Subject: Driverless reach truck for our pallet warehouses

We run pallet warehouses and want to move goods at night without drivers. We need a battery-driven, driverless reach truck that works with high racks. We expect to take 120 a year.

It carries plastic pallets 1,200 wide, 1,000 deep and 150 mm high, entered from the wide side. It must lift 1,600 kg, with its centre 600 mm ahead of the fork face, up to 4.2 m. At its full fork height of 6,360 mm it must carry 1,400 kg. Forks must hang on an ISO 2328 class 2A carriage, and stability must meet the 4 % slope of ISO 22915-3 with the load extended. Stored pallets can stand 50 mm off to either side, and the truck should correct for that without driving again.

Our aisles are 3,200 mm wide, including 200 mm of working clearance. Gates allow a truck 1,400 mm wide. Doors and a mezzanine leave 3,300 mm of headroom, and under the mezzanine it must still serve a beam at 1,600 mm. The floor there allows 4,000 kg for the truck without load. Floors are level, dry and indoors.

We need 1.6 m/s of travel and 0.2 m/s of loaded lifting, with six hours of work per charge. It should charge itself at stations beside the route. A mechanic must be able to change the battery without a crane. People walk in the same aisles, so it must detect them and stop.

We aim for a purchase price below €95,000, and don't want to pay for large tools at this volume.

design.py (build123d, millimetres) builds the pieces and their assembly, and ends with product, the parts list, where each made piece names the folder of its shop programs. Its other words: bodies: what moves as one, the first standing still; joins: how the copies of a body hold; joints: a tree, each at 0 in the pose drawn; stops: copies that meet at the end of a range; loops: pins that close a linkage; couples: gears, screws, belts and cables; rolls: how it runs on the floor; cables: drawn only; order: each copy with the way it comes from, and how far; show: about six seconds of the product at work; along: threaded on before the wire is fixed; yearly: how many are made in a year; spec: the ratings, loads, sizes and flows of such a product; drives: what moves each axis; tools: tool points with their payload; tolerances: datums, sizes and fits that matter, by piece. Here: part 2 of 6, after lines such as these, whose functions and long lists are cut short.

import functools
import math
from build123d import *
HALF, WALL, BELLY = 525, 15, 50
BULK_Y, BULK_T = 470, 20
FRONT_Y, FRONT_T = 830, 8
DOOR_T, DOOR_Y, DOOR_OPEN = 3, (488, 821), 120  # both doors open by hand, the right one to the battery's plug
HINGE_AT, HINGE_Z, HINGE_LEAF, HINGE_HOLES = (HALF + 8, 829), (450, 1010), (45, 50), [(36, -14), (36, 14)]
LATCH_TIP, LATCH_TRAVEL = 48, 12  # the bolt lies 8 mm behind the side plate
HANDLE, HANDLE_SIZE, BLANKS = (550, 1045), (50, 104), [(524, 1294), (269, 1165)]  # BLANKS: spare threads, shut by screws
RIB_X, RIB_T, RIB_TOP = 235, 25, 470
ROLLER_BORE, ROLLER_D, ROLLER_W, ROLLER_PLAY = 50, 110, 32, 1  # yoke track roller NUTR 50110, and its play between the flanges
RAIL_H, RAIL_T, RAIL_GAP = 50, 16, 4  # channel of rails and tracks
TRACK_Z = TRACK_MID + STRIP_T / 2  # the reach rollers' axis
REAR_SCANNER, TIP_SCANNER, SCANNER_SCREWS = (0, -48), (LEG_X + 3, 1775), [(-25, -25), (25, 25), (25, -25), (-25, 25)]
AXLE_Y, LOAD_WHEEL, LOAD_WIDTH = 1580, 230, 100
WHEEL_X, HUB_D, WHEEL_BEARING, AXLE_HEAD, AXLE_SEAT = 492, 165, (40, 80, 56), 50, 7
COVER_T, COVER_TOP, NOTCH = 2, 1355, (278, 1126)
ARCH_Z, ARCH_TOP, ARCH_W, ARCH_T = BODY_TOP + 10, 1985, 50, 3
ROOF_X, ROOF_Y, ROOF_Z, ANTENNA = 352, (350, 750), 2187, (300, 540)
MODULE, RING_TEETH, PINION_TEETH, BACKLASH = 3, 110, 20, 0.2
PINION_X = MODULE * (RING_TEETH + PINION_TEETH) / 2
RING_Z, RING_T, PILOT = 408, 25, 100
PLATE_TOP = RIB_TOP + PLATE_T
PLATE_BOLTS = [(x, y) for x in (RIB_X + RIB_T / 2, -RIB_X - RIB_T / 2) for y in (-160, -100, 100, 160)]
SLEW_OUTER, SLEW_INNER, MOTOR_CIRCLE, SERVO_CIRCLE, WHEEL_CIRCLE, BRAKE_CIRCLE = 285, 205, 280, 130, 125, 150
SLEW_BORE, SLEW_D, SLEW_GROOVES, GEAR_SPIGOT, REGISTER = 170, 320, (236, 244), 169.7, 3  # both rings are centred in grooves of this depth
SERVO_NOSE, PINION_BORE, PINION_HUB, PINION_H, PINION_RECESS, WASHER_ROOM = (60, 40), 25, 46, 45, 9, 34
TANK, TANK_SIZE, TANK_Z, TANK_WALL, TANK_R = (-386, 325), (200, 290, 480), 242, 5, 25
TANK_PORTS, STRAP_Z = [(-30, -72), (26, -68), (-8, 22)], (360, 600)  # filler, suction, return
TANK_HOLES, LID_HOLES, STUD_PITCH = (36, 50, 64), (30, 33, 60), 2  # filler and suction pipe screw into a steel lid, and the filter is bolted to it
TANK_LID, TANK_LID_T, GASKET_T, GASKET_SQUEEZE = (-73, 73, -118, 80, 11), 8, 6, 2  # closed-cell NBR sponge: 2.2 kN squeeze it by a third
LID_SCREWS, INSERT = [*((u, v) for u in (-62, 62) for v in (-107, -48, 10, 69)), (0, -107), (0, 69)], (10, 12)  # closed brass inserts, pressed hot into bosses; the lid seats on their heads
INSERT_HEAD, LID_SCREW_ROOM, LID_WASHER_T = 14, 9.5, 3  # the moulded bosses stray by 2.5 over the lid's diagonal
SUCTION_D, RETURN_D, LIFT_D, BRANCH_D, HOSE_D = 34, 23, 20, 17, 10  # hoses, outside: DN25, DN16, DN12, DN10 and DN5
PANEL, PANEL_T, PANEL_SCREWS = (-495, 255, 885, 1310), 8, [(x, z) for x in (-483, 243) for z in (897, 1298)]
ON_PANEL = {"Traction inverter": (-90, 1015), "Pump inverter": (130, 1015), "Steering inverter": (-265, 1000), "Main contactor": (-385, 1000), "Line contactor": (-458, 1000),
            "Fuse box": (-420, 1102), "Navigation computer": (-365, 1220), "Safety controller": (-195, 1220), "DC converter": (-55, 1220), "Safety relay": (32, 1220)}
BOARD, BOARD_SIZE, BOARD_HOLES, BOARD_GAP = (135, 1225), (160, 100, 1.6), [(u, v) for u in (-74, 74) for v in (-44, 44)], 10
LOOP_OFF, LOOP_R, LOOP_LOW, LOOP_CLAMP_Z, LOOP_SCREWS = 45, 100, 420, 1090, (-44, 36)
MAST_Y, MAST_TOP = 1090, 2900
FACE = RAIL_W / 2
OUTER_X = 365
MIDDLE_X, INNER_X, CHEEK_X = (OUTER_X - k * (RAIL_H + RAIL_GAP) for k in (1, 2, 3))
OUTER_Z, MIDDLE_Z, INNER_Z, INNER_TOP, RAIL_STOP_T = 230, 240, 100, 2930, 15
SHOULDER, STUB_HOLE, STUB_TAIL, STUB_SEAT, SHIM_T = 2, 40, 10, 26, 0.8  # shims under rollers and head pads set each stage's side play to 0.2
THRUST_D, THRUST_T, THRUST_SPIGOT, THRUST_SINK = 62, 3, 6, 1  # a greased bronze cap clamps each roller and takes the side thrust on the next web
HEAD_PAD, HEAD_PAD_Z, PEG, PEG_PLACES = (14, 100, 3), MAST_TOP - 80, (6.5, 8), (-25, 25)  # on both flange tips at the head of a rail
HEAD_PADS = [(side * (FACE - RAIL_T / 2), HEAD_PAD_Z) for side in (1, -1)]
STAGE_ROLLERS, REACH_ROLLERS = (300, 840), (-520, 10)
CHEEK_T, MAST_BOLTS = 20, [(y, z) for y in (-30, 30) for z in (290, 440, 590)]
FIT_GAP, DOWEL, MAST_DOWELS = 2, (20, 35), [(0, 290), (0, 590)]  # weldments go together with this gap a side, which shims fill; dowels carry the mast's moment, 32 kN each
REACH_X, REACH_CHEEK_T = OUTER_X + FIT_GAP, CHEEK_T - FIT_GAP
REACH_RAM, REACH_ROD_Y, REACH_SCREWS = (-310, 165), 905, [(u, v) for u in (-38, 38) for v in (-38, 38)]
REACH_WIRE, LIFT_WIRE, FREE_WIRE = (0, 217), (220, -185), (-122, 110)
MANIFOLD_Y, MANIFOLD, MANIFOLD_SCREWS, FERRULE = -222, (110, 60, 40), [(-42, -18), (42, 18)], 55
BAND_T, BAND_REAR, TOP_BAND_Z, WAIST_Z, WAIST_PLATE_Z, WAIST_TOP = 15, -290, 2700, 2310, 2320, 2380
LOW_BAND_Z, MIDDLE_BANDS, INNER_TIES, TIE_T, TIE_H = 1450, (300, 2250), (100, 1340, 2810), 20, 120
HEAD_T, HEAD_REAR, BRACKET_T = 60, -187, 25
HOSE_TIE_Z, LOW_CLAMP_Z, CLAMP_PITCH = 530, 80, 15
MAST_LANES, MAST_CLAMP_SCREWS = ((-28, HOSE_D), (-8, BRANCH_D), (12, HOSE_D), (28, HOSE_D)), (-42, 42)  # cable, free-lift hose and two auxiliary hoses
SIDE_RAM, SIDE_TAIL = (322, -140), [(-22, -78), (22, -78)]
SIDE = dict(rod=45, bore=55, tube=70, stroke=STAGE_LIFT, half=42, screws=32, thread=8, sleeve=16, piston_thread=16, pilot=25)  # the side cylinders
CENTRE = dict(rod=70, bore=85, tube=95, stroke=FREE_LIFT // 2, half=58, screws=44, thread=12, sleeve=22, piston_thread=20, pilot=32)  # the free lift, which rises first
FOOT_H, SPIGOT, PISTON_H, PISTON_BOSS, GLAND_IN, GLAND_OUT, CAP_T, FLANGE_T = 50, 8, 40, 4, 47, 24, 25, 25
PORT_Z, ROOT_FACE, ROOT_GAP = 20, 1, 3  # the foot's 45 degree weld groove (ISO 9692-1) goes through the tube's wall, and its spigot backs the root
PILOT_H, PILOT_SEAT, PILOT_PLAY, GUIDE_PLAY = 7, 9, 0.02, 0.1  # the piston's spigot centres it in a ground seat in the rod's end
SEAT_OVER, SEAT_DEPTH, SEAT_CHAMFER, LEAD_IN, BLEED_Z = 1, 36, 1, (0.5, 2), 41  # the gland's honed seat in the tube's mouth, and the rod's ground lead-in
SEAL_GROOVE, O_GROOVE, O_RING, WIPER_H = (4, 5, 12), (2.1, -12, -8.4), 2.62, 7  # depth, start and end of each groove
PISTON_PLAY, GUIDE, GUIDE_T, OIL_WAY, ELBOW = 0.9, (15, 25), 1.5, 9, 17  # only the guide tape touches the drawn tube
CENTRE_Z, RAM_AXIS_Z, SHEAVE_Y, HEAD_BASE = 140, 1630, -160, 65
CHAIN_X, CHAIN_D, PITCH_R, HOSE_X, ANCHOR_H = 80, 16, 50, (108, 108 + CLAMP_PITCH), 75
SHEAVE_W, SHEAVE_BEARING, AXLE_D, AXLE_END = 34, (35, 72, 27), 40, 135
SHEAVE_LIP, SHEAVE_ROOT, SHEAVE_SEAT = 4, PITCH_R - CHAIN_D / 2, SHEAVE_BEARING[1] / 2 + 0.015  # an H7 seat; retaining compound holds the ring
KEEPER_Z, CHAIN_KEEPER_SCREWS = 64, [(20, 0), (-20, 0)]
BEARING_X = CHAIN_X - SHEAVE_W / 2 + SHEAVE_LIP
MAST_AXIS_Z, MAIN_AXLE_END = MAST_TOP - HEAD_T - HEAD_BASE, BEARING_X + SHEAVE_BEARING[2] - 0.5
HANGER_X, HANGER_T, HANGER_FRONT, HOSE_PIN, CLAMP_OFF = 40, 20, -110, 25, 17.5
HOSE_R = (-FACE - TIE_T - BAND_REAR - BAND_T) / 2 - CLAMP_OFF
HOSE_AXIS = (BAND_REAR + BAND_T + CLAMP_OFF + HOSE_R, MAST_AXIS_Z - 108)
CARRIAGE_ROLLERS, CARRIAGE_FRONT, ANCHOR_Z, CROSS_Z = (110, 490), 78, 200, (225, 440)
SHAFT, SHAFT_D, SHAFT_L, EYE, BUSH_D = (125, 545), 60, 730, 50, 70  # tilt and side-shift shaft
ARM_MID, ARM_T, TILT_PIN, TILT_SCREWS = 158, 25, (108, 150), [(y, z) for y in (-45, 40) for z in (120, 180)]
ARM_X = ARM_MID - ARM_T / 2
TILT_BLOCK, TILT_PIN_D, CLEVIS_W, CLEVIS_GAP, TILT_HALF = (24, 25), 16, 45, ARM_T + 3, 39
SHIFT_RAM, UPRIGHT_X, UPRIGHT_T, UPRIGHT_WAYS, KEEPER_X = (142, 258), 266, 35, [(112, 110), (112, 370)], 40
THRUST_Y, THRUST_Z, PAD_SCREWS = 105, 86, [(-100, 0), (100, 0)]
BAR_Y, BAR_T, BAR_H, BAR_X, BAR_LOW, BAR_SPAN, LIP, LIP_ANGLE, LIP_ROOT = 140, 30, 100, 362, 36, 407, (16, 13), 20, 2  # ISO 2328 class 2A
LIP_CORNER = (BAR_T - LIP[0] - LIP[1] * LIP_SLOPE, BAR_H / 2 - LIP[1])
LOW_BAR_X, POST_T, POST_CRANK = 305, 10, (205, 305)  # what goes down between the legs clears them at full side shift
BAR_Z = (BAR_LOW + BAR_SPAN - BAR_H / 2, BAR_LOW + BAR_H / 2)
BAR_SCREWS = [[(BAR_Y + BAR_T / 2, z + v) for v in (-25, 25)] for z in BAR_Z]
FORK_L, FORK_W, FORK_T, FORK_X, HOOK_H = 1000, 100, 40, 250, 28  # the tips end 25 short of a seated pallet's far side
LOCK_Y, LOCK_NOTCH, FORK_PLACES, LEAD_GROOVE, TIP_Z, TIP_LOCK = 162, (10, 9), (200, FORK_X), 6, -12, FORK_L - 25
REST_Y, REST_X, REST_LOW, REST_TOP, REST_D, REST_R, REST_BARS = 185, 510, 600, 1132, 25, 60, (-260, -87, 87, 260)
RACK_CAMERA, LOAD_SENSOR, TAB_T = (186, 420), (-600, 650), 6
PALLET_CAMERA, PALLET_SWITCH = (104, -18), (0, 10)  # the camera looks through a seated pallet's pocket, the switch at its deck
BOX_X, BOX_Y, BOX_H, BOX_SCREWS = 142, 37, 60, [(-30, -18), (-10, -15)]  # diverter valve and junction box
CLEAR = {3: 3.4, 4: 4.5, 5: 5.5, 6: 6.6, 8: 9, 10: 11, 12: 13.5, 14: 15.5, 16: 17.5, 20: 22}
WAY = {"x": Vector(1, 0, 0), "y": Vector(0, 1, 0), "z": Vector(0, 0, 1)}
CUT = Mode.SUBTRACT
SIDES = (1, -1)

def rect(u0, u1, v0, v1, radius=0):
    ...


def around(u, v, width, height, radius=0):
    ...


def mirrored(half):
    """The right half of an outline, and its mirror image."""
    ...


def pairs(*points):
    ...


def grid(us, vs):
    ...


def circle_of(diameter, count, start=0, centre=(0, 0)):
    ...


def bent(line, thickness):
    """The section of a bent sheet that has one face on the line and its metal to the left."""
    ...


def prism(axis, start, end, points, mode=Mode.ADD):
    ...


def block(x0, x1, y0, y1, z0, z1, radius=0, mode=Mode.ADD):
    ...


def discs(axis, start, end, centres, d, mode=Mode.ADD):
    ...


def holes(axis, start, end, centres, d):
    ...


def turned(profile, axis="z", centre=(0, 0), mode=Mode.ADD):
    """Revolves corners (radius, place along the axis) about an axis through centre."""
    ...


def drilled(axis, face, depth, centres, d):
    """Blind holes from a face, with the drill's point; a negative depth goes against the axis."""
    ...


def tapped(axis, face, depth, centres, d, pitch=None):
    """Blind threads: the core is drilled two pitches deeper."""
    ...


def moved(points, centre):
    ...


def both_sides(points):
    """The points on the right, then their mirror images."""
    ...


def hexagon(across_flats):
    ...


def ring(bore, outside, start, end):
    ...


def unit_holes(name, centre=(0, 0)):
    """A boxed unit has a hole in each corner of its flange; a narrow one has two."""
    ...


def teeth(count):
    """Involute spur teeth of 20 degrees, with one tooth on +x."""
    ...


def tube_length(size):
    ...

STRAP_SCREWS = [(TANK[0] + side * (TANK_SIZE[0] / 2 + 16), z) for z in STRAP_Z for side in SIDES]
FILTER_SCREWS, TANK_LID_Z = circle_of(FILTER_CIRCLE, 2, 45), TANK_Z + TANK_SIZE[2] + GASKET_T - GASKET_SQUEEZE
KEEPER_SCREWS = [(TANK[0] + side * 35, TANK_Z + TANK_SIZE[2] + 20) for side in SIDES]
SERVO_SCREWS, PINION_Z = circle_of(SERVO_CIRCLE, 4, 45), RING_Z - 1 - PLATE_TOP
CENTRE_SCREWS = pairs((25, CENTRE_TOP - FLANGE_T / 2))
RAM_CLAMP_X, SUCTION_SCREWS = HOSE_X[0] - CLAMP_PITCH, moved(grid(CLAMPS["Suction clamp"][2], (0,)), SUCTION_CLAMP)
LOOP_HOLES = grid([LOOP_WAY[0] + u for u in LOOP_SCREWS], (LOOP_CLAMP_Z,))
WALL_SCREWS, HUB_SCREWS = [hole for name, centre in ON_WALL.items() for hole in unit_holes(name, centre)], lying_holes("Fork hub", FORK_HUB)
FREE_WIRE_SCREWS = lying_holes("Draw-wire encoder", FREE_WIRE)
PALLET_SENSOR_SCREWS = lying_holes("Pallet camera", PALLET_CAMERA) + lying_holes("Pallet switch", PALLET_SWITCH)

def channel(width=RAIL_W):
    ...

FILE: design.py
def make_roof_cheek():
    rear, front = ROOF_Y
    with BuildPart() as p:
        prism("x", -ARCH_T / 2, ARCH_T / 2, [(rear, ROOF_Z, 9), (rear, ROOF_Z - 75, 20), (520, ROOF_Z - 115, 40), (front, ROOF_Z - 100, 20), (front, ROOF_Z, 9)])
    return p.part


# ---------------------------------------------------------------- drive unit, tank and panel
def make_drive_plate():
    with BuildPart() as p:
        block(-265, 265, -185, 185, RIB_TOP, PLATE_TOP, 15)
        for centres, d in (([(0, 0)], PILOT), (pairs((PINION_X, 0)), SERVO_NOSE[0]), (PLATE_BOLTS, CLEAR[12]), (circle_of(SLEW_OUTER, 8, 22.5), CLEAR[10]), (circle_of(MOTOR_CIRCLE, 4, 45), 10),
                           (both_sides(moved(SERVO_SCREWS, (PINION_X, 0))), 8)):
            holes("z", RIB_TOP, PLATE_TOP, centres, d)
        turned(ring(SLEW_GROOVES[0], SLEW_D, RIB_TOP, RIB_TOP + REGISTER), mode=CUT)
    return p.part


def make_ring_gear():
    with BuildPart() as p:
        extrude(teeth(RING_TEETH), RING_T, dir=WAY["z"])
        holes("z", 0, RING_T, [(0, 0)], PILOT)
        holes("z", 0, RING_T, circle_of(SLEW_INNER, 8, 22.5), CLEAR[10])
        holes("z", 0, RING_T, circle_of(150, 4), 8)  # jacking threads
        turned(ring(GEAR_SPIGOT, SLEW_GROOVES[1], RING_T - REGISTER, RING_T), mode=CUT)
    return p.part


def make_steering_pinion():
    with BuildPart() as p:
        extrude(teeth(PINION_TEETH), RING_T + 2, dir=WAY["z"])
        discs("z", RING_T + 2, PINION_H, [(0, 0)], PINION_HUB)
        holes("z", 0, PINION_H, [(0, 0)], PINION_BORE)
        holes("z", 0, PINION_RECESS, [(0, 0)], WASHER_ROOM)  # for the end washer and its screw
        block(0, PINION_BORE / 2 + 3.3, -4, 4, 0, PINION_H, mode=CUT)  # keyway to DIN 6885
    return p.part


def tank_body(wall=0):
    """The tank's outside, with a pocket for each insert; with wall, the room inside it."""
    top, r = TANK_SIZE[2] / 2, INSERT[0] / 2 + wall
    with BuildPart() as p:
        Box(*(size - 2 * wall for size in TANK_SIZE))
        fillet(p.edges(), TANK_R - wall)
        for centre in LID_SCREWS:
            turned([(0, top), (r, top), (r, top - INSERT[1] - wall, wall), (0, top - INSERT[1] - wall)], centre=centre, mode=CUT)
    return p.part


def make_oil_tank():
    with BuildPart() as p:
        add(tank_body())
        add(tank_body(TANK_WALL), mode=CUT)
        for port, d in zip(TANK_PORTS, TANK_HOLES):
            holes("z", 0, TANK_SIZE[2], [port], d)
    return p.part


def make_tank_gasket():
    with BuildPart() as p:
        prism("z", -GASKET_T, 0, rect(*TANK_LID))
        holes("z", -GASKET_T, 0, LID_SCREWS, INSERT_HEAD + 0.5)
        for port, d in zip(TANK_PORTS, TANK_HOLES):
            holes("z", -GASKET_T, 0, [port], d)
    return p.part


def make_tank_lid():
    with BuildPart() as p:
        prism("z", 0, TANK_LID_T, rect(*TANK_LID))
        holes("z", 0, TANK_LID_T, LID_SCREWS, LID_SCREW_ROOM)
        holes("z", 0, TANK_LID_T, moved(FILTER_SCREWS, TANK_PORTS[2]), 6)
        for port, d in zip(TANK_PORTS, LID_HOLES):
            holes("z", 0, TANK_LID_T, [port], d)
    return p.part


def make_tank_strap():
    x, rear, wall = TANK_SIZE[0] / 2, -TANK_SIZE[1] / 2, BULK_Y - TANK[1]
    with BuildPart() as p:
        prism("z", -15, 15, bent([(x + 23, wall), (x, wall, 4), (x, rear, TANK_R), (-x, rear, TANK_R), (-x, wall, 4), (-x - 23, wall)], 2))
        holes("y", wall - 2, wall, [(u - TANK[0], 0) for u, _ in STRAP_SCREWS[:2]], CLEAR[6])
    return p.part


def make_tank_keeper():
    top = TANK_Z + TANK_SIZE[2]
    with BuildPart() as p:
        prism("x", TANK[0] - 50, TANK[0] + 50, bent([(BULK_Y - 60, top), (BULK_Y, top, 4), (BULK_Y, top + 30)], 2))
        holes("y", BULK_Y - 2, BULK_Y, KEEPER_SCREWS, CLEAR[6])
    return p.part


def make_electrical_panel():
    with BuildPart() as p:
        prism("y", 0, PANEL_T, rect(*PANEL, 8))
        holes("y", 0, PANEL_T, PANEL_SCREWS, CLEAR[8])
        holes("y", 0, PANEL_T, [hole for name, centre in ON_PANEL.items() for hole in unit_holes(name, centre)], 5)
        holes("y", 0, PANEL_T, moved(BOARD_HOLES, BOARD), 3)
    return p.part


def make_valve_driver_board():
    with BuildPart() as p:
        prism("z", 0, BOARD_SIZE[2], around(0, 0, *BOARD_SIZE[:2]))
        holes("z", 0, BOARD_SIZE[2], BOARD_HOLES, 3.2)
    return p.part


# ---------------------------------------------------------------- reach carriage and mast
def make_reach_cheek():
    half = REACH_CHEEK_T / 2
    with BuildPart() as p:
        prism("x", -half, half, [(-575, 95, 20), (FACE, 95, 20), (FACE, 625, 20), (-FACE, 625, 30), (-240, 240, 60), (-575, 240, 20)])
        holes("x", -half, half, grid(REACH_ROLLERS, (TRACK_Z,)), STUB_HOLE)
        holes("x", -half, half, MAST_BOLTS, CLEAR[16])
        holes("x", -half, half, MAST_DOWELS, DOWEL[0])
    return p.part


def make_mast_shim():
    with BuildPart() as p:  # cut from sheet of 0.5 to 4, and picked to fill the gap
        prism("x", -FIT_GAP / 2, FIT_GAP / 2, rect(-65, 65, 260, 620, 5))
        holes("x", -FIT_GAP / 2, FIT_GAP / 2, MAST_BOLTS, CLEAR[16] + 1)
        holes("x", -FIT_GAP / 2, FIT_GAP / 2, MAST_DOWELS, DOWEL[0] + 3)
    return p.part


def make_reach_plate():
    with BuildPart() as p:
        prism("z", -BRACKET_T, 0, mirrored([(150, -400, 100), (250, -530, 30), (REACH_X, -530), (REACH_X, FACE), (INNER_X + 5, FACE), (INNER_X + 5, -135, 20)]))
        holes("z", -BRACKET_T, 0, pairs(SIDE_RAM), CLEAR[16])
        holes("z", -BRACKET_T, 0, unit_holes("Draw-wire encoder", LIFT_WIRE), 5)
        holes("z", -BRACKET_T, 0, moved(MANIFOLD_SCREWS, (0, MANIFOLD_Y)), 8)
    return p.part


def make_reach_lug():
    with BuildPart() as p:
        prism("y", 0, BRACKET_T, [(-REACH_X, 120), (-280, 120, 15), (-INNER_X - 5, OUTER_Z - BRACKET_T), (-REACH_X, OUTER_Z - BRACKET_T)])
        holes("y", 0, BRACKET_T, [REACH_RAM], CLEAR[16])
    return p.part


def make_roller_stub():
    tail, seat, top = STUB_HOLE / 2 - 0.15, ROLLER_BORE / 2 - 0.01, SHOULDER + STUB_SEAT
    with BuildPart() as p:  # welded from behind, round its tail and below the plate's face
        turned([(0, -STUB_TAIL), (tail - 3, -STUB_TAIL), (tail, 3 - STUB_TAIL), (tail, 0), (33, 0), (33, SHOULDER), (seat, SHOULDER), (seat, top - 1), (seat - 1, top), (0, top)])
        tapped("z", top, -19, [(0, 0)], 10)
    return p.part


def make_thrust_cap():
    hole, spigot, rim, sink = CLEAR[10] / 2, ROLLER_BORE / 2 - 0.1, THRUST_D / 2, 1.12 * 10 + THRUST_SINK
    with BuildPart() as p:
        turned([(hole, -THRUST_SPIGOT), (spigot - 0.5, -THRUST_SPIGOT), (spigot, 0.5 - THRUST_SPIGOT), (spigot, 0), (rim, 0), (rim, THRUST_T - 1), (rim - 2, THRUST_T), (sink, THRUST_T),
                (hole, THRUST_T - sink + hole)])
    return p.part


def make_head_pad():
    (width, length, thickness), (d, depth) = HEAD_PAD, PEG
    with BuildPart() as p:  # its pegs stand in the flange's tip, and the next rail keeps it there
        prism("x", -width / 2, width / 2, mirrored([(length / 2, 0), (length / 2, thickness - 1.5), (length / 2 - 8, thickness)]))
        for centre in grid((0,), PEG_PLACES):
            turned([(1.4, -depth), (d / 2 - 0.5, -depth), (d / 2 + 0.04, 1 - depth), (d / 2 + 0.04, 0), (1.3, 0)], centre=centre)  # cored out
    return p.part


def make_pad_shim():
    with BuildPart() as p:  # cut from sheet of 0.5 to 1.5, and picked to suit
        prism("z", 0, SHIM_T, around(0, 0, *HEAD_PAD[:2], 2))
        holes("z", 0, SHIM_T, grid((0,), PEG_PLACES), PEG[0] + 1)
    return p.part


def peg_holes():
    drilled("y", RAIL_H, -PEG[1] - 1, [(u, z + v) for u, z in HEAD_PADS for v in PEG_PLACES], PEG[0])


def make_outer_rail():
    with BuildPart() as p:
        prism("z", OUTER_Z, MAST_TOP, channel())
        holes("y", 0, RAIL_T, MAST_BOLTS, 16)
        holes("y", 0, RAIL_T, MAST_DOWELS, DOWEL[0])
        peg_holes()
    return p.part


def make_middle_rail():
    with BuildPart() as p:
        prism("z", MIDDLE_Z, MAST_TOP, channel())
        holes("y", 0, RAIL_T, grid((0,), STAGE_ROLLERS), STUB_HOLE)
        peg_holes()
    return p.part


def make_inner_rail():
    with BuildPart() as p:
        prism("z", INNER_Z, INNER_TOP, channel())
        holes("y", 0, RAIL_T, grid((0,), STAGE_ROLLERS), STUB_HOLE)
    return p.part


def make_rail_stop():
    with BuildPart() as p:  # shuts a rail's top, so that no roller can run out (ISO 3691-1)
        block(-RAIL_H / 2, RAIL_H / 2, -FACE, FACE, 0, RAIL_STOP_T)
    return p.part


def make_loop_bracket():
    with BuildPart() as p:
        block(LOOP_HOLES[0][0] - 11, -OUTER_X, 0, FRONT_T, LOOP_CLAMP_Z - 30, LOOP_CLAMP_Z + 30)
        holes("y", 0, FRONT_T, LOOP_HOLES, 6)
    return p.part


def band(half, rear, front, thickness):
    """The section of a tie that wraps round the back of a stage."""
    radius = 3 * thickness
    return bent([(-half, front), (-half, rear, radius), (half, rear, radius), (half, front)], thickness)


def make_top_band():
    with BuildPart() as p:
        prism("z", TOP_BAND_Z, MAST_TOP - 20, band(OUTER_X + BAND_T, BAND_REAR, FACE, BAND_T))
        prism("y", BAND_REAR, BAND_REAR + BAND_T, rect(-260, 260, TOP_BAND_Z - 40, TOP_BAND_Z + 40, 25), CUT)
    return p.part


def make_top_flange():
    with BuildPart() as p:
        prism("z", -20, 0, mirrored([(OUTER_X + 30, BAND_REAR - 12, 45), (OUTER_X + 30, FACE, 10), (OUTER_X, FACE), (OUTER_X, BAND_REAR + BAND_T, 2 * BAND_T)]))
    return p.part


def make_waist_band():
    with BuildPart() as p:
        prism("z", 2160, WAIST_TOP, band(OUTER_X + BAND_T, BAND_REAR, FACE, BAND_T))
        prism("x", -HALF, HALF, [(BAND_REAR, WAIST_Z), (-225, WAIST_Z, 20), (-180, 2220, 30), (FACE, 2160), (FACE, 2300), (-115, WAIST_TOP), (BAND_REAR, WAIST_TOP)], Mode.INTERSECT)
    return p.part


def make_band_post():
    with BuildPart() as p:
        block(-BAND_T / 2, BAND_T / 2, -240, -140, WAIST_TOP, TOP_BAND_Z)
    return p.part


def make_low_band():
    with BuildPart() as p:
        prism("z", 0, 100, band(OUTER_X + BAND_T, BAND_REAR, FACE, BAND_T))
        holes("y", BAND_REAR, BAND_REAR + BAND_T, grid(MAST_CLAMP_SCREWS, (LOW_CLAMP_Z,)), 6)
    return p.part


def make_outer_anchor_plate():
    y, rear = SHEAVE_Y - PITCH_R, BAND_REAR + BAND_T
    with BuildPart() as p:
        prism("z", 0, BRACKET_T, mirrored([(42, rear + 32, 10), (42, rear), (OUTER_X, rear, 2 * BAND_T), (OUTER_X, y + 20)]))
        holes("z", 0, BRACKET_T, pairs((CHAIN_X, y)), CLEAR[16])
        holes("z", 0, BRACKET_T, both_sides(moved(SIDE_TAIL, SIDE_RAM)), 10)
    return p.part


def make_middle_band():
    with BuildPart() as p:
        prism("z", 0, TIE_H, band(MIDDLE_X - RAIL_H + 13, -177, -FACE, 12))
    return p.part


def make_middle_head():
    with BuildPart() as p:
        prism("z", -HEAD_T, 0, mirrored([(355, HEAD_REAR, 45), (355, -105), (MIDDLE_X, -FACE), (MIDDLE_X - RAIL_H, -FACE), (MIDDLE_X - RAIL_H, -100, 5)]))
        holes("z", -HEAD_T, 0, pairs(SIDE_RAM), CLEAR[16])
    return p.part


def make_sheave_hanger():
    (y, z), top, half = HOSE_AXIS, MAST_TOP - HEAD_T, HANGER_T / 2
    with BuildPart() as p:  # two are welded under the head, and each bears both chains alone
        prism("x", -half, half, [(HEAD_REAR, top), (HANGER_FRONT, top), (HANGER_FRONT, MAST_AXIS_Z - 20, 40), (y + 28, z - 32, 20), (y - 32, z - 32, 20), (y - 32, MAST_AXIS_Z, 40)])
        holes("x", -half, half, [(SHEAVE_Y, MAST_AXIS_Z)], AXLE_D)
        holes("x", -half, half, [HOSE_AXIS], HOSE_PIN)
        holes("y", SHEAVE_Y, HANGER_FRONT, [(0, MAST_AXIS_Z)], 8)
        holes("y", y - 32, y, [(0, z)], 8)
    return p.part


def inner_tie(low):
    block(-INNER_X, INNER_X, -FACE - TIE_T, -FACE, low, low + TIE_H)


def make_inner_foot_tie():
    with BuildPart() as p:
        inner_tie(INNER_TIES[0])
        holes("y", -FACE - TIE_T, -FACE, FREE_WIRE_SCREWS, 5)
    return p.part


def make_inner_middle_tie():
    with BuildPart() as p:
        inner_tie(INNER_TIES[1])
        holes("y", -FACE - TIE_T, -FACE, CENTRE_SCREWS, CLEAR[10])
    return p.part


def make_inner_top_tie():
    with BuildPart() as p:
        inner_tie(INNER_TIES[2])
    return p.part


def make_hose_tie():
    with BuildPart() as p:
        block(-INNER_X, INNER_X, -FACE - TIE_T, -FACE, HOSE_TIE_Z - 30, HOSE_TIE_Z + 30)
        holes("y", -FACE - TIE_T, -FACE, grid((*MAST_CLAMP_SCREWS, RAM_CLAMP_X, -RAM_CLAMP_X), (HOSE_TIE_Z,)), 6)
    return p.part


def make_inner_anchor_plate():
    with BuildPart() as p:
        block(-CHAIN_X - 17, CHAIN_X + 17, -FACE - TIE_T - 40, -FACE - TIE_T, -BRACKET_T, 0)
        holes("z", -BRACKET_T, 0, pairs((CHAIN_X, SHEAVE_Y + PITCH_R)), CLEAR[16])
    return p.part


def make_cylinder_shelf():
    with BuildPart() as p:
        block(-50, 50, -FACE, 52, INNER_Z, CENTRE_Z)
        holes("z", INNER_Z, CENTRE_Z, [(0, 0)], CLEAR[16])
    return p.part


# ---------------------------------------------------------------- lift cylinders and sheaves
def cylinder_foot(size):
    outside, root, bore, top = size["tube"] / 2, size["bore"] / 2 + ROOT_FACE, size["bore"] / 2 - 0.15, FOOT_H + SPIGOT
    with BuildPart() as p:
        turned([(0, 0), (outside - 1, 0), (outside, 1), (outside, FOOT_H - ROOT_GAP - outside + root), (root, FOOT_H - ROOT_GAP), (root, FOOT_H), (bore, FOOT_H),
                (bore, top - 1), (bore - 1, top), (0, top)])
        tapped("z", 0, 24, [(0, 0)], 16)
        tapped("y", -outside, 11, [(0, PORT_Z)], 16, 1.5)
        drilled("z", top, PORT_Z - top, [(0, 16 - outside)], OIL_WAY)
    return p.part


def cylinder_tube(size):
    bore, outside, top = size["bore"] / 2, size["tube"] / 2, tube_length(size)
    seat = bore + SEAT_OVER / 2
    with BuildPart() as p:
        turned([(bore, 0), (outside, 0), (outside, top), (seat + SEAT_CHAMFER, top), (seat, top - SEAT_CHAMFER), (seat, top - SEAT_DEPTH), (bore, top - SEAT_DEPTH)])
        holes("y", -outside, 0, [(0, top - BLEED_Z)], 8)  # for the bleed nipple
    return p.part


def cap_screws(size):
    return grid(*[(size["screws"], -size["screws"])] * 2)


def piston_seat(size):
    """How deep the screw's head lies in the piston."""
    return size["piston_thread"] + 3


def cylinder_piston(size):
    bore, d, top = size["bore"] / 2, size["piston_thread"], PISTON_H + PISTON_BOSS
    outside, boss, head, pilot, tip = bore - PISTON_PLAY / 2, bore - 11, 0.75 * d + 1, (size["pilot"] - PILOT_PLAY) / 2, top + PILOT_H
    with BuildPart() as p:
        turned([(head, 0), (outside - 0.5, 0), (outside, 0.5), (outside, PISTON_H - 0.5), (outside - 0.5, PISTON_H), (boss, PISTON_H), (boss, top), (pilot, top),
                (pilot, tip - 0.5), (pilot - 0.5, tip), (CLEAR[d] / 2, tip), (CLEAR[d] / 2, piston_seat(size)), (head, piston_seat(size))])
        turned(rect(0, bore - 4, 0, 3), mode=CUT)  # the oil gets under the seated piston
        turned(rect(bore - GUIDE_PLAY / 2 - GUIDE_T, bore, *GUIDE), mode=CUT)
        holes("z", 0, PISTON_H, circle_of(2 * bore - 15, 4, 45), 5.5)  # and through it
    return p.part


def cylinder_rod(size, length, top_thread):
    r = size["rod"] / 2
    with BuildPart() as p:  # seal and wiper go on over a tapered fitting sleeve
        turned([(0, 0), (r, 0), (r, length - LEAD_IN[1]), (r - LEAD_IN[0], length), (0, length)])
        tapped("z", 0, 44, [(0, 0)], size["piston_thread"])
        drilled("z", 0, PILOT_SEAT, [(0, 0)], size["pilot"])
        tapped("z", length, -32, [(0, 0)], top_thread)
    return p.part


def cylinder_gland(size):
    rod, seat, rim = size["rod"] / 2, (size["bore"] + SEAT_OVER) / 2, size["tube"] / 2 - 0.5
    bore, spigot, nose, step = rod + 0.05, seat - 0.04, seat - 1, 2 - SEAT_DEPTH
    with BuildPart() as p:
        turned([(bore, 0.5 - GLAND_IN), (bore + 0.5, -GLAND_IN), (nose - 0.5, -GLAND_IN), (nose, 0.5 - GLAND_IN), (nose, step), (spigot, step + 2), (spigot, 0), (rim, 0), (rim, GLAND_OUT),
                (rod + 4, GLAND_OUT), (rod + 4, GLAND_OUT - WIPER_H), (bore, GLAND_OUT - WIPER_H)])
        turned(rect(0, rod + SEAL_GROOVE[0], *SEAL_GROOVE[1:]), mode=CUT)
        turned(rect(seat - O_GROOVE[0], seat, *O_GROOVE[1:]), mode=CUT)
    return p.part


def cylinder_cap(size):
    half = size["half"]
    with BuildPart() as p:  # its screws are tightened onto sleeves as high as the gland's rim
        block(-half, half, -half, half, 0, CAP_T, 8)
        holes("z", 0, CAP_T, [(0, 0)], size["rod"] + 2)
        holes("z", 0, CAP_T, cap_screws(size), CLEAR[size["thread"]])
    return p.part


def make_side_foot():
    return cylinder_foot(SIDE)


def make_centre_foot():
    return cylinder_foot(CENTRE)


def make_side_tube():
    return cylinder_tube(SIDE)


def make_centre_tube():
    return cylinder_tube(CENTRE)


def make_side_piston():
    return cylinder_piston(SIDE)


def make_centre_piston():
    return cylinder_piston(CENTRE)


def make_side_rod():
    return cylinder_rod(SIDE, MAST_TOP - HEAD_T - OUTER_Z - FOOT_H - SPIGOT - PISTON_H - PISTON_BOSS, 16)


def make_centre_rod():
    return cylinder_rod(CENTRE, RAM_AXIS_Z - HEAD_BASE - CENTRE_Z - FOOT_H - SPIGOT - PISTON_H - PISTON_BOSS, 20)


def make_side_gland():
    return cylinder_gland(SIDE)


def make_centre_gland():
    return cylinder_gland(CENTRE)


def make_side_cap():
    return cylinder_cap(SIDE)


def make_centre_cap():
    return cylinder_cap(CENTRE)


def make_side_flange():
    half = SIDE["half"]
    with BuildPart() as p:
        block(-half, half, -92, half, -FLANGE_T, 0, 8)
        for centres, d in (([(0, 0)], SIDE["tube"] + 0.4), (cap_screws(SIDE), SIDE["thread"]), (SIDE_TAIL, CLEAR[10])):
            holes("z", -FLANGE_T, 0, centres, d)
    return p.part


def make_centre_flange():
    low, half = -FLANGE_T, CENTRE["half"]
    with BuildPart() as p:
        prism("z", low, 0, mirrored([(CHAIN_X + 17, -FACE), (CHAIN_X + 17, -32, 8), (half, -32, 8), (half, half, 10)]))
        for centres, d in (([(0, 0)], CENTRE["tube"] + 0.4), (cap_screws(CENTRE), CENTRE["thread"]), (pairs((CHAIN_X, -PITCH_R)), CLEAR[16])):
            holes("z", low, 0, centres, d)
        tapped("y", -FACE, 18, [(x, low / 2) for x, _ in CENTRE_SCREWS], 10)
    return p.part


def make_sheave_head():
    with BuildPart() as p:
        block(-35, 35, -30, 30, -HEAD_BASE, KEEPER_Z)
        holes("x", -35, 35, [(0, 0)], AXLE_D)
        tapped("z", -HEAD_BASE, 28, [(0, 0)], 20)
        tapped("z", KEEPER_Z, -16, CHAIN_KEEPER_SCREWS, 8)
        holes("y", -30, 0, [(0, 0)], 8)
    return p.part


def make_chain_keeper():
    with BuildPart() as p:  # a slack chain or hose can't leave its sheave under it
        block(-AXLE_END, AXLE_END, -20, 20, 0, 8)
        holes("z", 0, 8, CHAIN_KEEPER_SCREWS, CLEAR[8])
    return p.part


def sheave_axle(ends):
    """ends: the corners from a bearing's seat outward."""
    body, seat = AXLE_D / 2 - 0.02, SHEAVE_BEARING[0] / 2 + 0.01
    half = [(body, BEARING_X - 0.5), (body - 0.5, BEARING_X), (seat, BEARING_X), (seat, ends[0][1] - 0.5), *ends]
    with BuildPart() as p:
        turned([*((r, -z) for r, z in reversed(half)), *half])
        for side in SIDES:
            tapped("z", side * ends[-1][1], -side * 20, [(0, 0)], 10)
    return p.part


def make_sheave_axle():
    end = BEARING_X + SHEAVE_BEARING[2]
    return sheave_axle([(SHEAVE_BEARING[0] / 2 - 0.5, end), (12.4, end), (12.4, AXLE_END - 0.5), (11.9, AXLE_END), (0, AXLE_END)])


def make_main_sheave_axle():
    return sheave_axle([(SHEAVE_BEARING[0] / 2 - 0.5, MAIN_AXLE_END), (0, MAIN_AXLE_END)])


def make_chain_sheave(stock=0):
    """The leaf chain's plates run on an induction-hardened tread; stock is what the bearing's seat keeps for grinding."""
    seat, shoulder = SHEAVE_SEAT - stock, SHEAVE_SEAT - 4
    with BuildPart() as p:
        turned([(shoulder, 0), (56, 0), (56, SHEAVE_W), (SHEAVE_SEAT + 0.5, SHEAVE_W), (seat, SHEAVE_W - 0.5 - stock), (seat, SHEAVE_LIP), (shoulder, SHEAVE_LIP)])
        turned(rect(SHEAVE_ROOT, 57, SHEAVE_LIP, SHEAVE_W - SHEAVE_LIP), mode=CUT)
    return p.part


def hose_sheave(bore, outside, start, end, pitch, lanes):
    """Each groove is so deep that its hose's middle runs on the pitch radius."""
    with BuildPart() as p:
        turned(ring(bore, outside, start, end))
        for x, d in lanes:
            turned(rect(pitch - d / 2, outside, x - d / 2 - 0.5, x + d / 2 + 0.5), mode=CUT)
    return p.part


def make_hose_sheave():
    return hose_sheave(25, 112, CHAIN_X + SHEAVE_W / 2 + 0.3, AXLE_END - 0.3, PITCH_R, grid(HOSE_X, (HOSE_D,)))


def make_main_hose_sheave():
    return hose_sheave(HOSE_PIN + 0.2, 2 * HOSE_R + 18, 1 - HANGER_X, HANGER_X - 1, HOSE_R, MAST_LANES)

# ---------------------------------------------------------------- carriage, forks and backrest
def eye(start):
    """The top of a plate that hangs on the shaft, from its front edge round to its back."""
    y, z = SHAFT
    return [start, (y + EYE, z - EYE, EYE - 15), (y + EYE, z + EYE, EYE - 1)]


def make_carriage_cheek():
    with BuildPart() as p:
        prism("x", -CHEEK_T / 2, CHEEK_T / 2, [(-60, 50, 15), (CARRIAGE_FRONT, 50, 15), (CARRIAGE_FRONT, 440, 30), *eye((120, SHAFT[1] - EYE)), (-60, SHAFT[1] + EYE, 20)])
        for centres, d in (([SHAFT], BUSH_D), (grid((0,), CARRIAGE_ROLLERS), STUB_HOLE), (TILT_SCREWS, 8), ([(0, 400)], 9)):
            holes("x", -CHEEK_T / 2, CHEEK_T / 2, centres, d)
    return p.part


def make_carriage_anchor_plate():
    x = CHEEK_X - CHEEK_T
    with BuildPart() as p:
        prism("z", 0, BRACKET_T, mirrored([(62, CARRIAGE_FRONT - WALL, 4), (62, 10, 8), (x, 10), (x, CARRIAGE_FRONT)]))
        holes("z", 0, BRACKET_T, pairs((CHAIN_X, PITCH_R)), CLEAR[16])
        holes("z", 0, BRACKET_T, both_sides(moved(BOX_SCREWS, (BOX_X, BOX_Y))), 6)
    return p.part


def make_carriage_tie():
    with BuildPart() as p:
        prism("y", CARRIAGE_FRONT - WALL, CARRIAGE_FRONT, rect(CHEEK_T - CHEEK_X, CHEEK_X - CHEEK_T, 0, TIE_H))
        for side in SIDES:  # a spanner's room at the anchor nuts
            prism("y", CARRIAGE_FRONT - WALL, CARRIAGE_FRONT, around(side * CHAIN_X, 0, 56, 60, 10), CUT)
    return p.part


def make_tilt_bush():
    bore, seat, flange = SHAFT_D / 2 + 0.12, BUSH_D / 2 + 0.04, ARM_X + ARM_T + 0.75 - CHEEK_X + CHEEK_T
    with BuildPart() as p:
        turned([(bore, flange), (seat + 7, flange), (seat + 7, 0), (seat, 0), (seat, CHEEK_T - 1), (seat - 1, CHEEK_T), (bore + 0.5, CHEEK_T), (bore, CHEEK_T - 0.5)])
    return p.part


def make_tilt_arm():
    y, z = SHIFT_RAM
    with BuildPart() as p:
        prism("x", -ARM_T / 2, ARM_T / 2, [(95, THRUST_Z - 40, 5), (138, THRUST_Z - 40, 5), (138, 175, 40), (165, 210, 10), (165, 306, 10), (137, 330, 20), *eye((137, SHAFT[1] - EYE)),
                                           (CARRIAGE_FRONT + 4, SHAFT[1] + EYE, EYE - 10), (CARRIAGE_FRONT + 4, 510, 30), (95, 440, 30), (95, 330, 20), (92, 310, 20), (92, 200, 20), (84, 180, 20),
                                           (84, 120, 20), (95, 80, 20)])
        prism("x", -ARM_T / 2, ARM_T / 2, rect(y - 12, 200, z - 12, z + 12, 11), CUT)
        prism("x", -ARM_T / 2, ARM_T / 2, around(*TILT_PIN, TILT_BLOCK[0] + 0.5, TILT_BLOCK[1] + 10, 4), CUT)
        holes("x", -ARM_T / 2, ARM_T / 2, [SHAFT], SHAFT_D + 0.05)
        holes("x", -ARM_T / 2, ARM_T / 2, [(y, z - 27), (y, z + 27)], CLEAR[8])
        holes("z", SHAFT[1], SHAFT[1] + EYE, [(0, SHAFT[0])], 10)
    return p.part


def make_tilt_block():
    with BuildPart() as p:
        prism("x", 0.25 - CLEVIS_GAP / 2, CLEVIS_GAP / 2 - 0.25, around(0, 0, *TILT_BLOCK))
        holes("x", -CLEVIS_GAP, CLEVIS_GAP, [(0, 0)], TILT_PIN_D + 0.1)
    return p.part


def make_thrust_bar():
    with BuildPart() as p:
        block(-ARM_X, ARM_X, THRUST_Y, BAR_Y - 10, -40, 40)
        holes("y", THRUST_Y, BAR_Y - 10, PAD_SCREWS, 6)
        holes("y", THRUST_Y, BAR_Y - 10, unit_holes("Inclinometer"), 5)
    return p.part


def make_slide_pad():
    with BuildPart() as p:
        block(-140, 140, -36, 36, 0, 10, 6)
        with Locations(*[(x, y, 10) for x, y in PAD_SCREWS]):
            CounterSinkHole(CLEAR[6] / 2, 7.75, counter_sink_angle=90)
    return p.part


def make_tilt_shaft():
    with BuildPart() as p:
        discs("x", -SHAFT_L / 2, SHAFT_L / 2, [(0, 0)], SHAFT_D)
        chamfer(p.edges().filter_by(GeomType.CIRCLE), 1)
        drilled("z", SHAFT_D / 2, -4.5, pairs((ARM_MID, 0)), 10.5)  # for the set screws
    return p.part


def make_fork_upright():
    with BuildPart() as p:
        prism("x", -UPRIGHT_T / 2, UPRIGHT_T / 2, [(98, BAR_LOW + 20, 10), (BAR_Y, BAR_LOW + 20), (BAR_Y, 150), (165, 180, 20), (165, 300, 20), (BAR_Y, 330), (BAR_Y, 422), (BAR_Y - 3, 430),
                                                   (BAR_Y - 3, 485, 15), (SHAFT[0] + EYE, 510, 25), (SHAFT[0] + EYE, SHAFT[1] + EYE, EYE - 1), (SHAFT[0] - EYE, SHAFT[1] + EYE, EYE - 1),
                                                   (SHAFT[0] - EYE, 520, 30), (80, 390)])  # tilted down, the back clears the mast and the reach plate
        holes("x", -UPRIGHT_T / 2, UPRIGHT_T / 2, [SHAFT], BUSH_D)
        holes("x", -UPRIGHT_T / 2, UPRIGHT_T / 2, UPRIGHT_WAYS, 9)  # tooling holes; a lead passes through the upper one
    return p.part


def fork_bar(post):
    """A bar with the lip of ISO 2328 class 2 milled from the solid; it ends a shim short of the backrest's posts."""
    half, top = post - FIT_GAP, BAR_H / 2
    prism("x", -half, half, [(0, -top), (BAR_T, -top), (BAR_T, top), (BAR_T - LIP[0], top), (*LIP_CORNER, LIP_ROOT), (0, LIP_CORNER[1])])
    for side in SIDES:
        tapped("x", side * half, -side * 18, grid((BAR_T / 2,), (-25, 25)), 10)


def make_fork_bar():
    with BuildPart() as p:
        fork_bar(BAR_X)
        for centre in pairs(*grid(FORK_PLACES, (BAR_H / 2,))):  # open notches, so that a fork's pull never reaches its lock screw
            prism("y", 0, BAR_T, around(*centre, LOCK_NOTCH[0], 2 * LOCK_NOTCH[1]), CUT)
    return p.part


def make_lower_fork_bar():
    with BuildPart() as p:
        fork_bar(LOW_BAR_X)
        tapped("y", BAR_T, -10, [(x, BAR_Z[1] - z) for x, z in HUB_SCREWS], 5)
    return p.part


def make_backrest_shim():
    with BuildPart() as p:  # cut from sheet of 0.5 to 4, and picked to fill the gap
        prism("z", -FIT_GAP, 0, around(0, 0, BAR_T, 74, 3))
        holes("z", -FIT_GAP, 0, grid((0,), (-25, 25)), CLEAR[10])
    return p.part


def make_frame_keeper():
    top, nose = BAR_LOW + BAR_H, THRUST_Y - 1
    with BuildPart() as p:  # hooks behind the thrust bar, so that the forks tilt down with it
        prism("x", -10, 10, [(BAR_Y + 20, top), (BAR_Y + 20, top + 22, 10), (nose - 14, top + 22, 15), (nose - 14, top - 20, 3), (nose, top - 20, 3), (nose, top, 5)])
    return p.part


def make_camera_plate():
    right, low = PALLET_CAMERA[0] + 45, 2 - FORK_T
    with BuildPart() as p:
        prism("y", -6, 0, [(-40, BAR_LOW), (-40, low, 15), (right, low, 5), (right, BAR_LOW)])
        holes("y", -6, 0, PALLET_SENSOR_SCREWS, 5)
    return p.part


def make_right_backrest_post():
    low, high, top = LOW_BAR_X + POST_T, BAR_X + POST_T, REST_TOP - REST_D / 2
    with BuildPart() as p:
        prism("y", BAR_Y, REST_Y + 20, bent([(low, BAR_LOW), (low, POST_CRANK[0], 15), (high, POST_CRANK[1], 15 + POST_T), (high, top)], POST_T))
        prism("x", 0, high, [(BAR_Y, BAR_LOW, 5), (REST_Y + 20, BAR_LOW, 15), (REST_Y + 20, top), (REST_Y - 20, top), (REST_Y - 20, 475, 20), (BAR_Y, 443, 10)], Mode.INTERSECT)
        holes("x", 0, high, sum(BAR_SCREWS, []), CLEAR[10])
        holes("x", 0, high, unit_holes("Rack camera", RACK_CAMERA), 5)
    return p.part


def make_left_backrest_post():
    with BuildPart() as p:
        add(make_right_backrest_post().mirror(Plane.YZ))
    return p.part


def make_backrest_hoop():
    with BuildPart() as p:
        with BuildLine(Plane.XZ) as path:
            FilletPolyline((BAR_X + 10, REST_LOW), (REST_X, REST_LOW), (REST_X, REST_TOP), (-REST_X, REST_TOP), (-REST_X, REST_LOW), (-BAR_X - 10, REST_LOW), radius=REST_R)
        with BuildSketch(Plane.YZ.offset(BAR_X + 10)):
            with Locations((0, REST_LOW)):
                Circle(REST_D / 2)
                Circle(REST_D / 2 - 2.5, mode=CUT)
        sweep(path=path.wire())
        holes("z", REST_LOW - REST_D, REST_LOW, [(BAR_X + 40, 0)], 3.4)  # vent
    return p.part


def make_backrest_rail():
    with BuildPart() as p:
        block(-BAR_X, BAR_X, -20, 20, -5, 5)
    return p.part


def make_backrest_bar():
    with BuildPart() as p:
        block(-4, 4, -20, 20, REST_LOW + 5, REST_TOP - REST_D / 2)
    return p.part


def make_backrest_panel():
    with BuildPart() as p:
        prism("y", 0, COVER_T, rect(REST_BARS[0], BAR_X + 5, REST_LOW, REST_TOP - 18, 5))
    return p.part


def make_sensor_tab():
    x, z = LOAD_SENSOR
    with BuildPart() as p:
        prism("y", -TAB_T, 0, [(5 - REST_X, z + 12), (5 - REST_X, z + 50), (x - 45, z + 50, 10), (x - 45, z - 40, 10), (x + 35, z - 40, 10), (x + 45, z + 12, 10)])
        holes("y", -TAB_T, 0, unit_holes("Load sensor", LOAD_SENSOR), 5)
    return p.part


# ---------------------------------------------------------------- bought parts
SCREWS = {  # these, the pillars and the tip sensors are fitted with thread lock
    "Pad bolt": "ISO4762 M16x100", "Nose screw": "ISO7380 M8x30", "Strip screw": "ISO7380 M8x25", "Load axle screw": "ISO10642 M12x30", "Scanner screw": "ISO4762 M5x16", "Edge screw": "ISO4762 M4x12", "Track stop": "ISO4762 M12x16",
    "Battery bolt": "ISO4762 M10x35", "Roller screw": "ISO7380 M6x16", "Blanking screw": "ISO7380 M10x16", "Cover screw": "ISO7380 M6x12", "Arch screw": "ISO4762 M8x20", "Lamp screw": "ISO4762 M5x30", "Unit screw": "ISO4762 M5x12",
    "Contact screw": "ISO4762 M6x35", "Drive plate bolt": "ISO4762 M12x45", "Slewing bolt": "ISO4762 M10x45", "Ring gear bolt": "ISO4762 M10x60", "Motor bolt": "ISO4762 M10x35",
    "Servo screw": "ISO4762 M8x30", "Brake screw": "ISO4762 M6x75", "Wheel bolt": "ISO4762 M12x35", "Pinion screw": "ISO7380 M10x20", "Pump screw": "ISO4762 M10x25",
    "Strap screw": "ISO4762 M6x12", "Valve screw": "ISO4762 M8x90", "Fan screw": "ISO4762 M4x35", "Panel screw": "ISO4762 M8x20", "Board screw": "ISO4762 M3x6",
    "Reach flange bolt": "ISO4762 M12x35", "Rod bolt": "ISO4762 M16x45", "Mast bolt": "ISO4762 M16x35", "Piston screw": "ISO4762 M16x60", "Gland screw": "ISO4762 M8x70",
    "Centre piston screw": "ISO4762 M20x60", "Centre gland screw": "ISO4762 M12x70", "Flange screw": "ISO4762 M10x45", "Tie screw": "ISO7380 M10x35", "Shelf bolt": "ISO4762 M16x60", "Head bolt": "ISO4762 M16x80",
    "Manifold screw": "ISO4762 M8x55", "Axle set screw": "ISO4026 M8x16", "Axle screw": "ISO4762 M10x20", "Tilt cylinder screw": "ISO4762 M8x55", "Shift cylinder screw": "ISO4762 M8x40",
    "Shaft set screw": "ISO4026 M10x25", "Pad screw": "ISO10642 M6x20", "Box screw": "ISO4762 M6x75", "Fork lock screw": "ISO4762 M8x35", "Backrest screw": "ISO7380 M10x25",
    "Clamp screw": "ISO4762 M6x45", "Long clamp screw": "ISO4762 M6x70", "Keeper screw": "ISO4762 M8x20",
    "Thrust cap screw": "ISO10642 M10x25", "Hinge screw": "ISO7380 M6x16", "Door screw": "ISO7380 M6x16", "Sensor set screw": "ISO4026 M4x6", "Lid screw": "ISO4762 M6x20", "Filter screw": "ISO4762 M6x20"}
HEADS = {3: (5.5, 2.5), 4: (7, 3), 5: (8.5, 4), 6: (10, 5), 8: (13, 6), 10: (16, 8), 12: (18, 10), 16: (24, 14), 20: (30, 17)}  # cap head and key


@functools.cache
def screw(name):
    standard, size = SCREWS[name].split(" M")
    d, length = (int(v) for v in size.split("x"))
    shank, (head, key) = [(0, -length), (d / 2 - 0.6, -length), (d / 2, 0.6 - length)], HEADS[d]
    top = {"ISO4762": [(d / 2, 0), (head / 2, 0), (head / 2, 0.9 * d), (0.44 * head, d), (0, d)],
           "ISO7380": [(d / 2, 0), (0.875 * d, 0), (0.875 * d, 0.1 * d), (0.7 * d, 0.38 * d), (0.4 * d, 0.55 * d), (0, 0.55 * d)],
           "ISO10642": [(d / 2, -0.62 * d), (1.12 * d, 0), (0, 0)], "ISO4026": [(d / 2, 0), (0, 0)]}[standard]
    with BuildPart() as p:
        turned(shank + top)
        prism("z", top[-1][1] - 0.4 * d, top[-1][1], hexagon(key if standard == "ISO4762" else d / 2), CUT)
    return p.part


def make_nut(d, across_flats, height):
    with BuildPart() as p:
        prism("z", 0, height, hexagon(across_flats))
        holes("z", 0, height, [(0, 0)], d)
    return p.part


def make_ring(bore, outside, start, end):
    with BuildPart() as p:
        turned(ring(bore, outside, start, end))
    return p.part


def make_pin(d, start, end):
    with BuildPart() as p:
        turned([(0, start), (0.4 * d, start), (d / 2, start + 0.1 * d), (d / 2, end - 0.1 * d), (0.4 * d, end), (0, end)])
    return p.part


def make_rod_seal(size):
    """A U-ring, its lips spread as they are before fitting."""
    r, (depth, low, high) = size["rod"] / 2, SEAL_GROOVE
    with BuildPart() as p:
        turned([(r - 0.4, low + 0.7), (r + 1, low + 0.7), (r + depth / 2, low + 4), (r + depth - 1, low + 0.7), (r + depth + 0.4, low + 0.7), (r + depth - 0.1, high), (r + 0.1, high)])
    return p.part


def make_gland_ring(size):
    with BuildPart() as p:
        with Locations((0, 0, sum(O_GROOVE[1:]) / 2)):
            Torus((size["bore"] + SEAT_OVER + O_RING) / 2 - O_GROOVE[0], O_RING / 2)
    return p.part


def make_wiper(size):
    return make_ring(size["rod"] - 0.4, size["rod"] + 8.3, GLAND_OUT - WIPER_H, GLAND_OUT)


def make_bleed_nipple():
    with BuildPart() as p:
        discs("z", -4.5, 0, [(0, 0)], 8)
        prism("z", 0, 5, hexagon(9))
        discs("z", 5, 10, [(0, 0)], 6)
    return p.part


def make_guide_tape(size):
    with BuildPart() as p:
        turned(ring(size["bore"] - GUIDE_PLAY - 2 * GUIDE_T, size["bore"] - GUIDE_PLAY, GUIDE[0] + 0.15, GUIDE[1] - 0.15))
        block(-1, 1, 0, size["bore"], *GUIDE, mode=CUT)
    return p.part


def make_grommet(d, length):
    """A rubber sleeve with one flange, 0.4 tight in its hole."""
    with BuildPart() as p:
        turned([(d / 2 - 4, -length), (d / 2 - 1, -length), (d / 2 + 0.2, 2 - length), (d / 2 + 0.2, 0), (d / 2 + 4, 0), (d / 2 + 4, 3), (d / 2 - 4, 3)])
    return p.part


def make_door_handle():
    width, height = HANDLE_SIZE
    with BuildPart() as p:
        prism("z", 0, 2, around(0, 0, width + 12, height + 12, 8))
        prism("z", -14, 0, around(0, 0, width - 0.4, height - 0.4, 5))
        for side in SIDES:
            prism("y", -15, 15, [(side * (width / 2 + u), v - DOOR_T) for u, v in ((-0.2, -5), (0.5, -0.6), (0.5, -0.1), (-0.2, -0.1))])
        prism("z", -12.5, 2, around(0, 0, width - 3.4, height - 3.4, 4), CUT)
        block(-width / 2 + 1, width / 2 - 1, -20, 20, -1, 2)  # the paddle
        block(-22, 0, -13, 13, -DOOR_T - WALL - 11, -14)  # the bolt's guide
        block(-22, 0, -10.1, 10.1, -DOOR_T - WALL - 8.4, -DOOR_T - WALL - 0.2, mode=CUT)
    return p.part


def make_latch_bolt():
    face = -DOOR_T - WALL - 0.3
    with BuildPart() as p:  # its ramp lets the door be pushed shut
        prism("y", -10, 10, [(-LATCH_TIP, face), (-LATCH_TIP, face - 1), (10 - LATCH_TIP, face - 8), (-2, face - 8), (-2, face)])
    return p.part


def make_hinge_leaf(fixed):
    """A hinge about y, with its fixed leaf toward +x; a lug on that leaf stops the door."""
    (length, height), way = HINGE_LEAF, 1 if fixed else -1
    low = HALF - HINGE_AT[0] + (0 if fixed else DOOR_T)
    with BuildPart() as p:
        prism("z", low, 0, around(way * (length + 6) / 2, 0, length - 6, height))
        for start, end in ((-height / 2, -12.2), (12.2, height / 2)) if fixed else ((-12, 12),):
            discs("y", start, end, [(0, 0)], 11)
            prism("y", start, end, around(way * 4, -2, 8, 4))
        if fixed:
            discs("y", -height / 2, height / 2, [(0, 0)], 5)
            stop = Vector(1, 0).rotate(Axis.Z, 180 - DOOR_OPEN)
            prism("y", -height / 2, height / 2, [(6, 0), (14, 0), tuple(stop * 12)[:2], tuple(stop * 7.5)[:2]])
        else:
            holes("y", -12, 12, [(0, 0)], 5.1)
        holes("z", low, 0, [(way * u, v) for u, v in HINGE_HOLES], CLEAR[6])
    return p.part


def clamp_height(lanes, stand_off):
    return stand_off + max(d for _, d in lanes) / 2 + 7


def make_hose_clamp(lanes, stand_off, screws):
    """lanes: each hose's place and diameter; stand_off: how far their middles lie off the base."""
    height, places = clamp_height(lanes, stand_off), [*screws, *(x for x, _ in lanes)]
    with BuildPart() as p:
        block(min(places) - 8, max(places) + 8, -15, 15, 0, height, 3)
        holes("z", 0, height, grid(screws, (0,)), CLEAR[6])
        for x, d in lanes:
            holes("y", -15, 15, [(x, stand_off)], d)
    return p.part


def make_pillar(d, length, stud):
    """A hexagon spacer with a stud below and a thread above."""
    with BuildPart() as p:
        prism("z", 0, length, hexagon(HEADS[d][0]))
        discs("z", -stud, 0, [(0, 0)], d)
        holes("z", length - 2 * d, length, [(0, 0)], d)
    return p.part


def race(bore, outside, width, outer):
    r, gap = (bore + outside) / 4, 0.04 if outer else 0
    track = [(r + gap, width), (r + gap, 0.75 * width + gap), (r + 3 + gap, 0.75 * width + gap), (r + 3 + gap, 0.25 * width - gap), (r + gap, 0.25 * width - gap), (r + gap, 0)]
    edge = outside / 2 if outer else bore / 2
    with BuildPart() as p:
        turned([(edge, 0), (edge, width), *track])
    return p.part


def make_load_tyre():
    r, half = LOAD_WHEEL / 2, LOAD_WIDTH / 2
    with BuildPart() as p:
        turned([(HUB_D / 2, -half), (r - 10, -half), (r, 8 - half), (r, half - 8), (r - 10, half), (HUB_D / 2, half)])
    return p.part


def make_roller(outer):
    r, bore, rib, track, width = ROLLER_D / 2, ROLLER_BORE / 2, 33, 30, ROLLER_W
    with BuildPart() as p:
        if outer:
            turned([(rib + 0.5, 1), (r - 1, 1), (r, 2), (r, width - 2), (r - 1, width - 1), (rib + 0.5, width - 1), (rib + 0.5, width - 5.04), (track + 0.04, width - 5.04), (track + 0.04, 5.04), (rib + 0.5, 5.04)])
        else:
            turned([(bore, 0), (rib, 0), (rib, 5), (track, 5), (track, width - 5), (rib, width - 5), (rib, width), (bore, width)])
    return p.part


def make_scanner():
    with BuildPart() as p:
        block(-40, 40, -40, 40, 0, 50, 12)
        holes("z", 0, 14, SCANNER_SCREWS, 5)
    return p.part


def make_scanner_window():
    with BuildPart() as p:
        turned([(0, 50), (28, 50), (34, 86), (30, 90), (0, 90)])
    return p.part
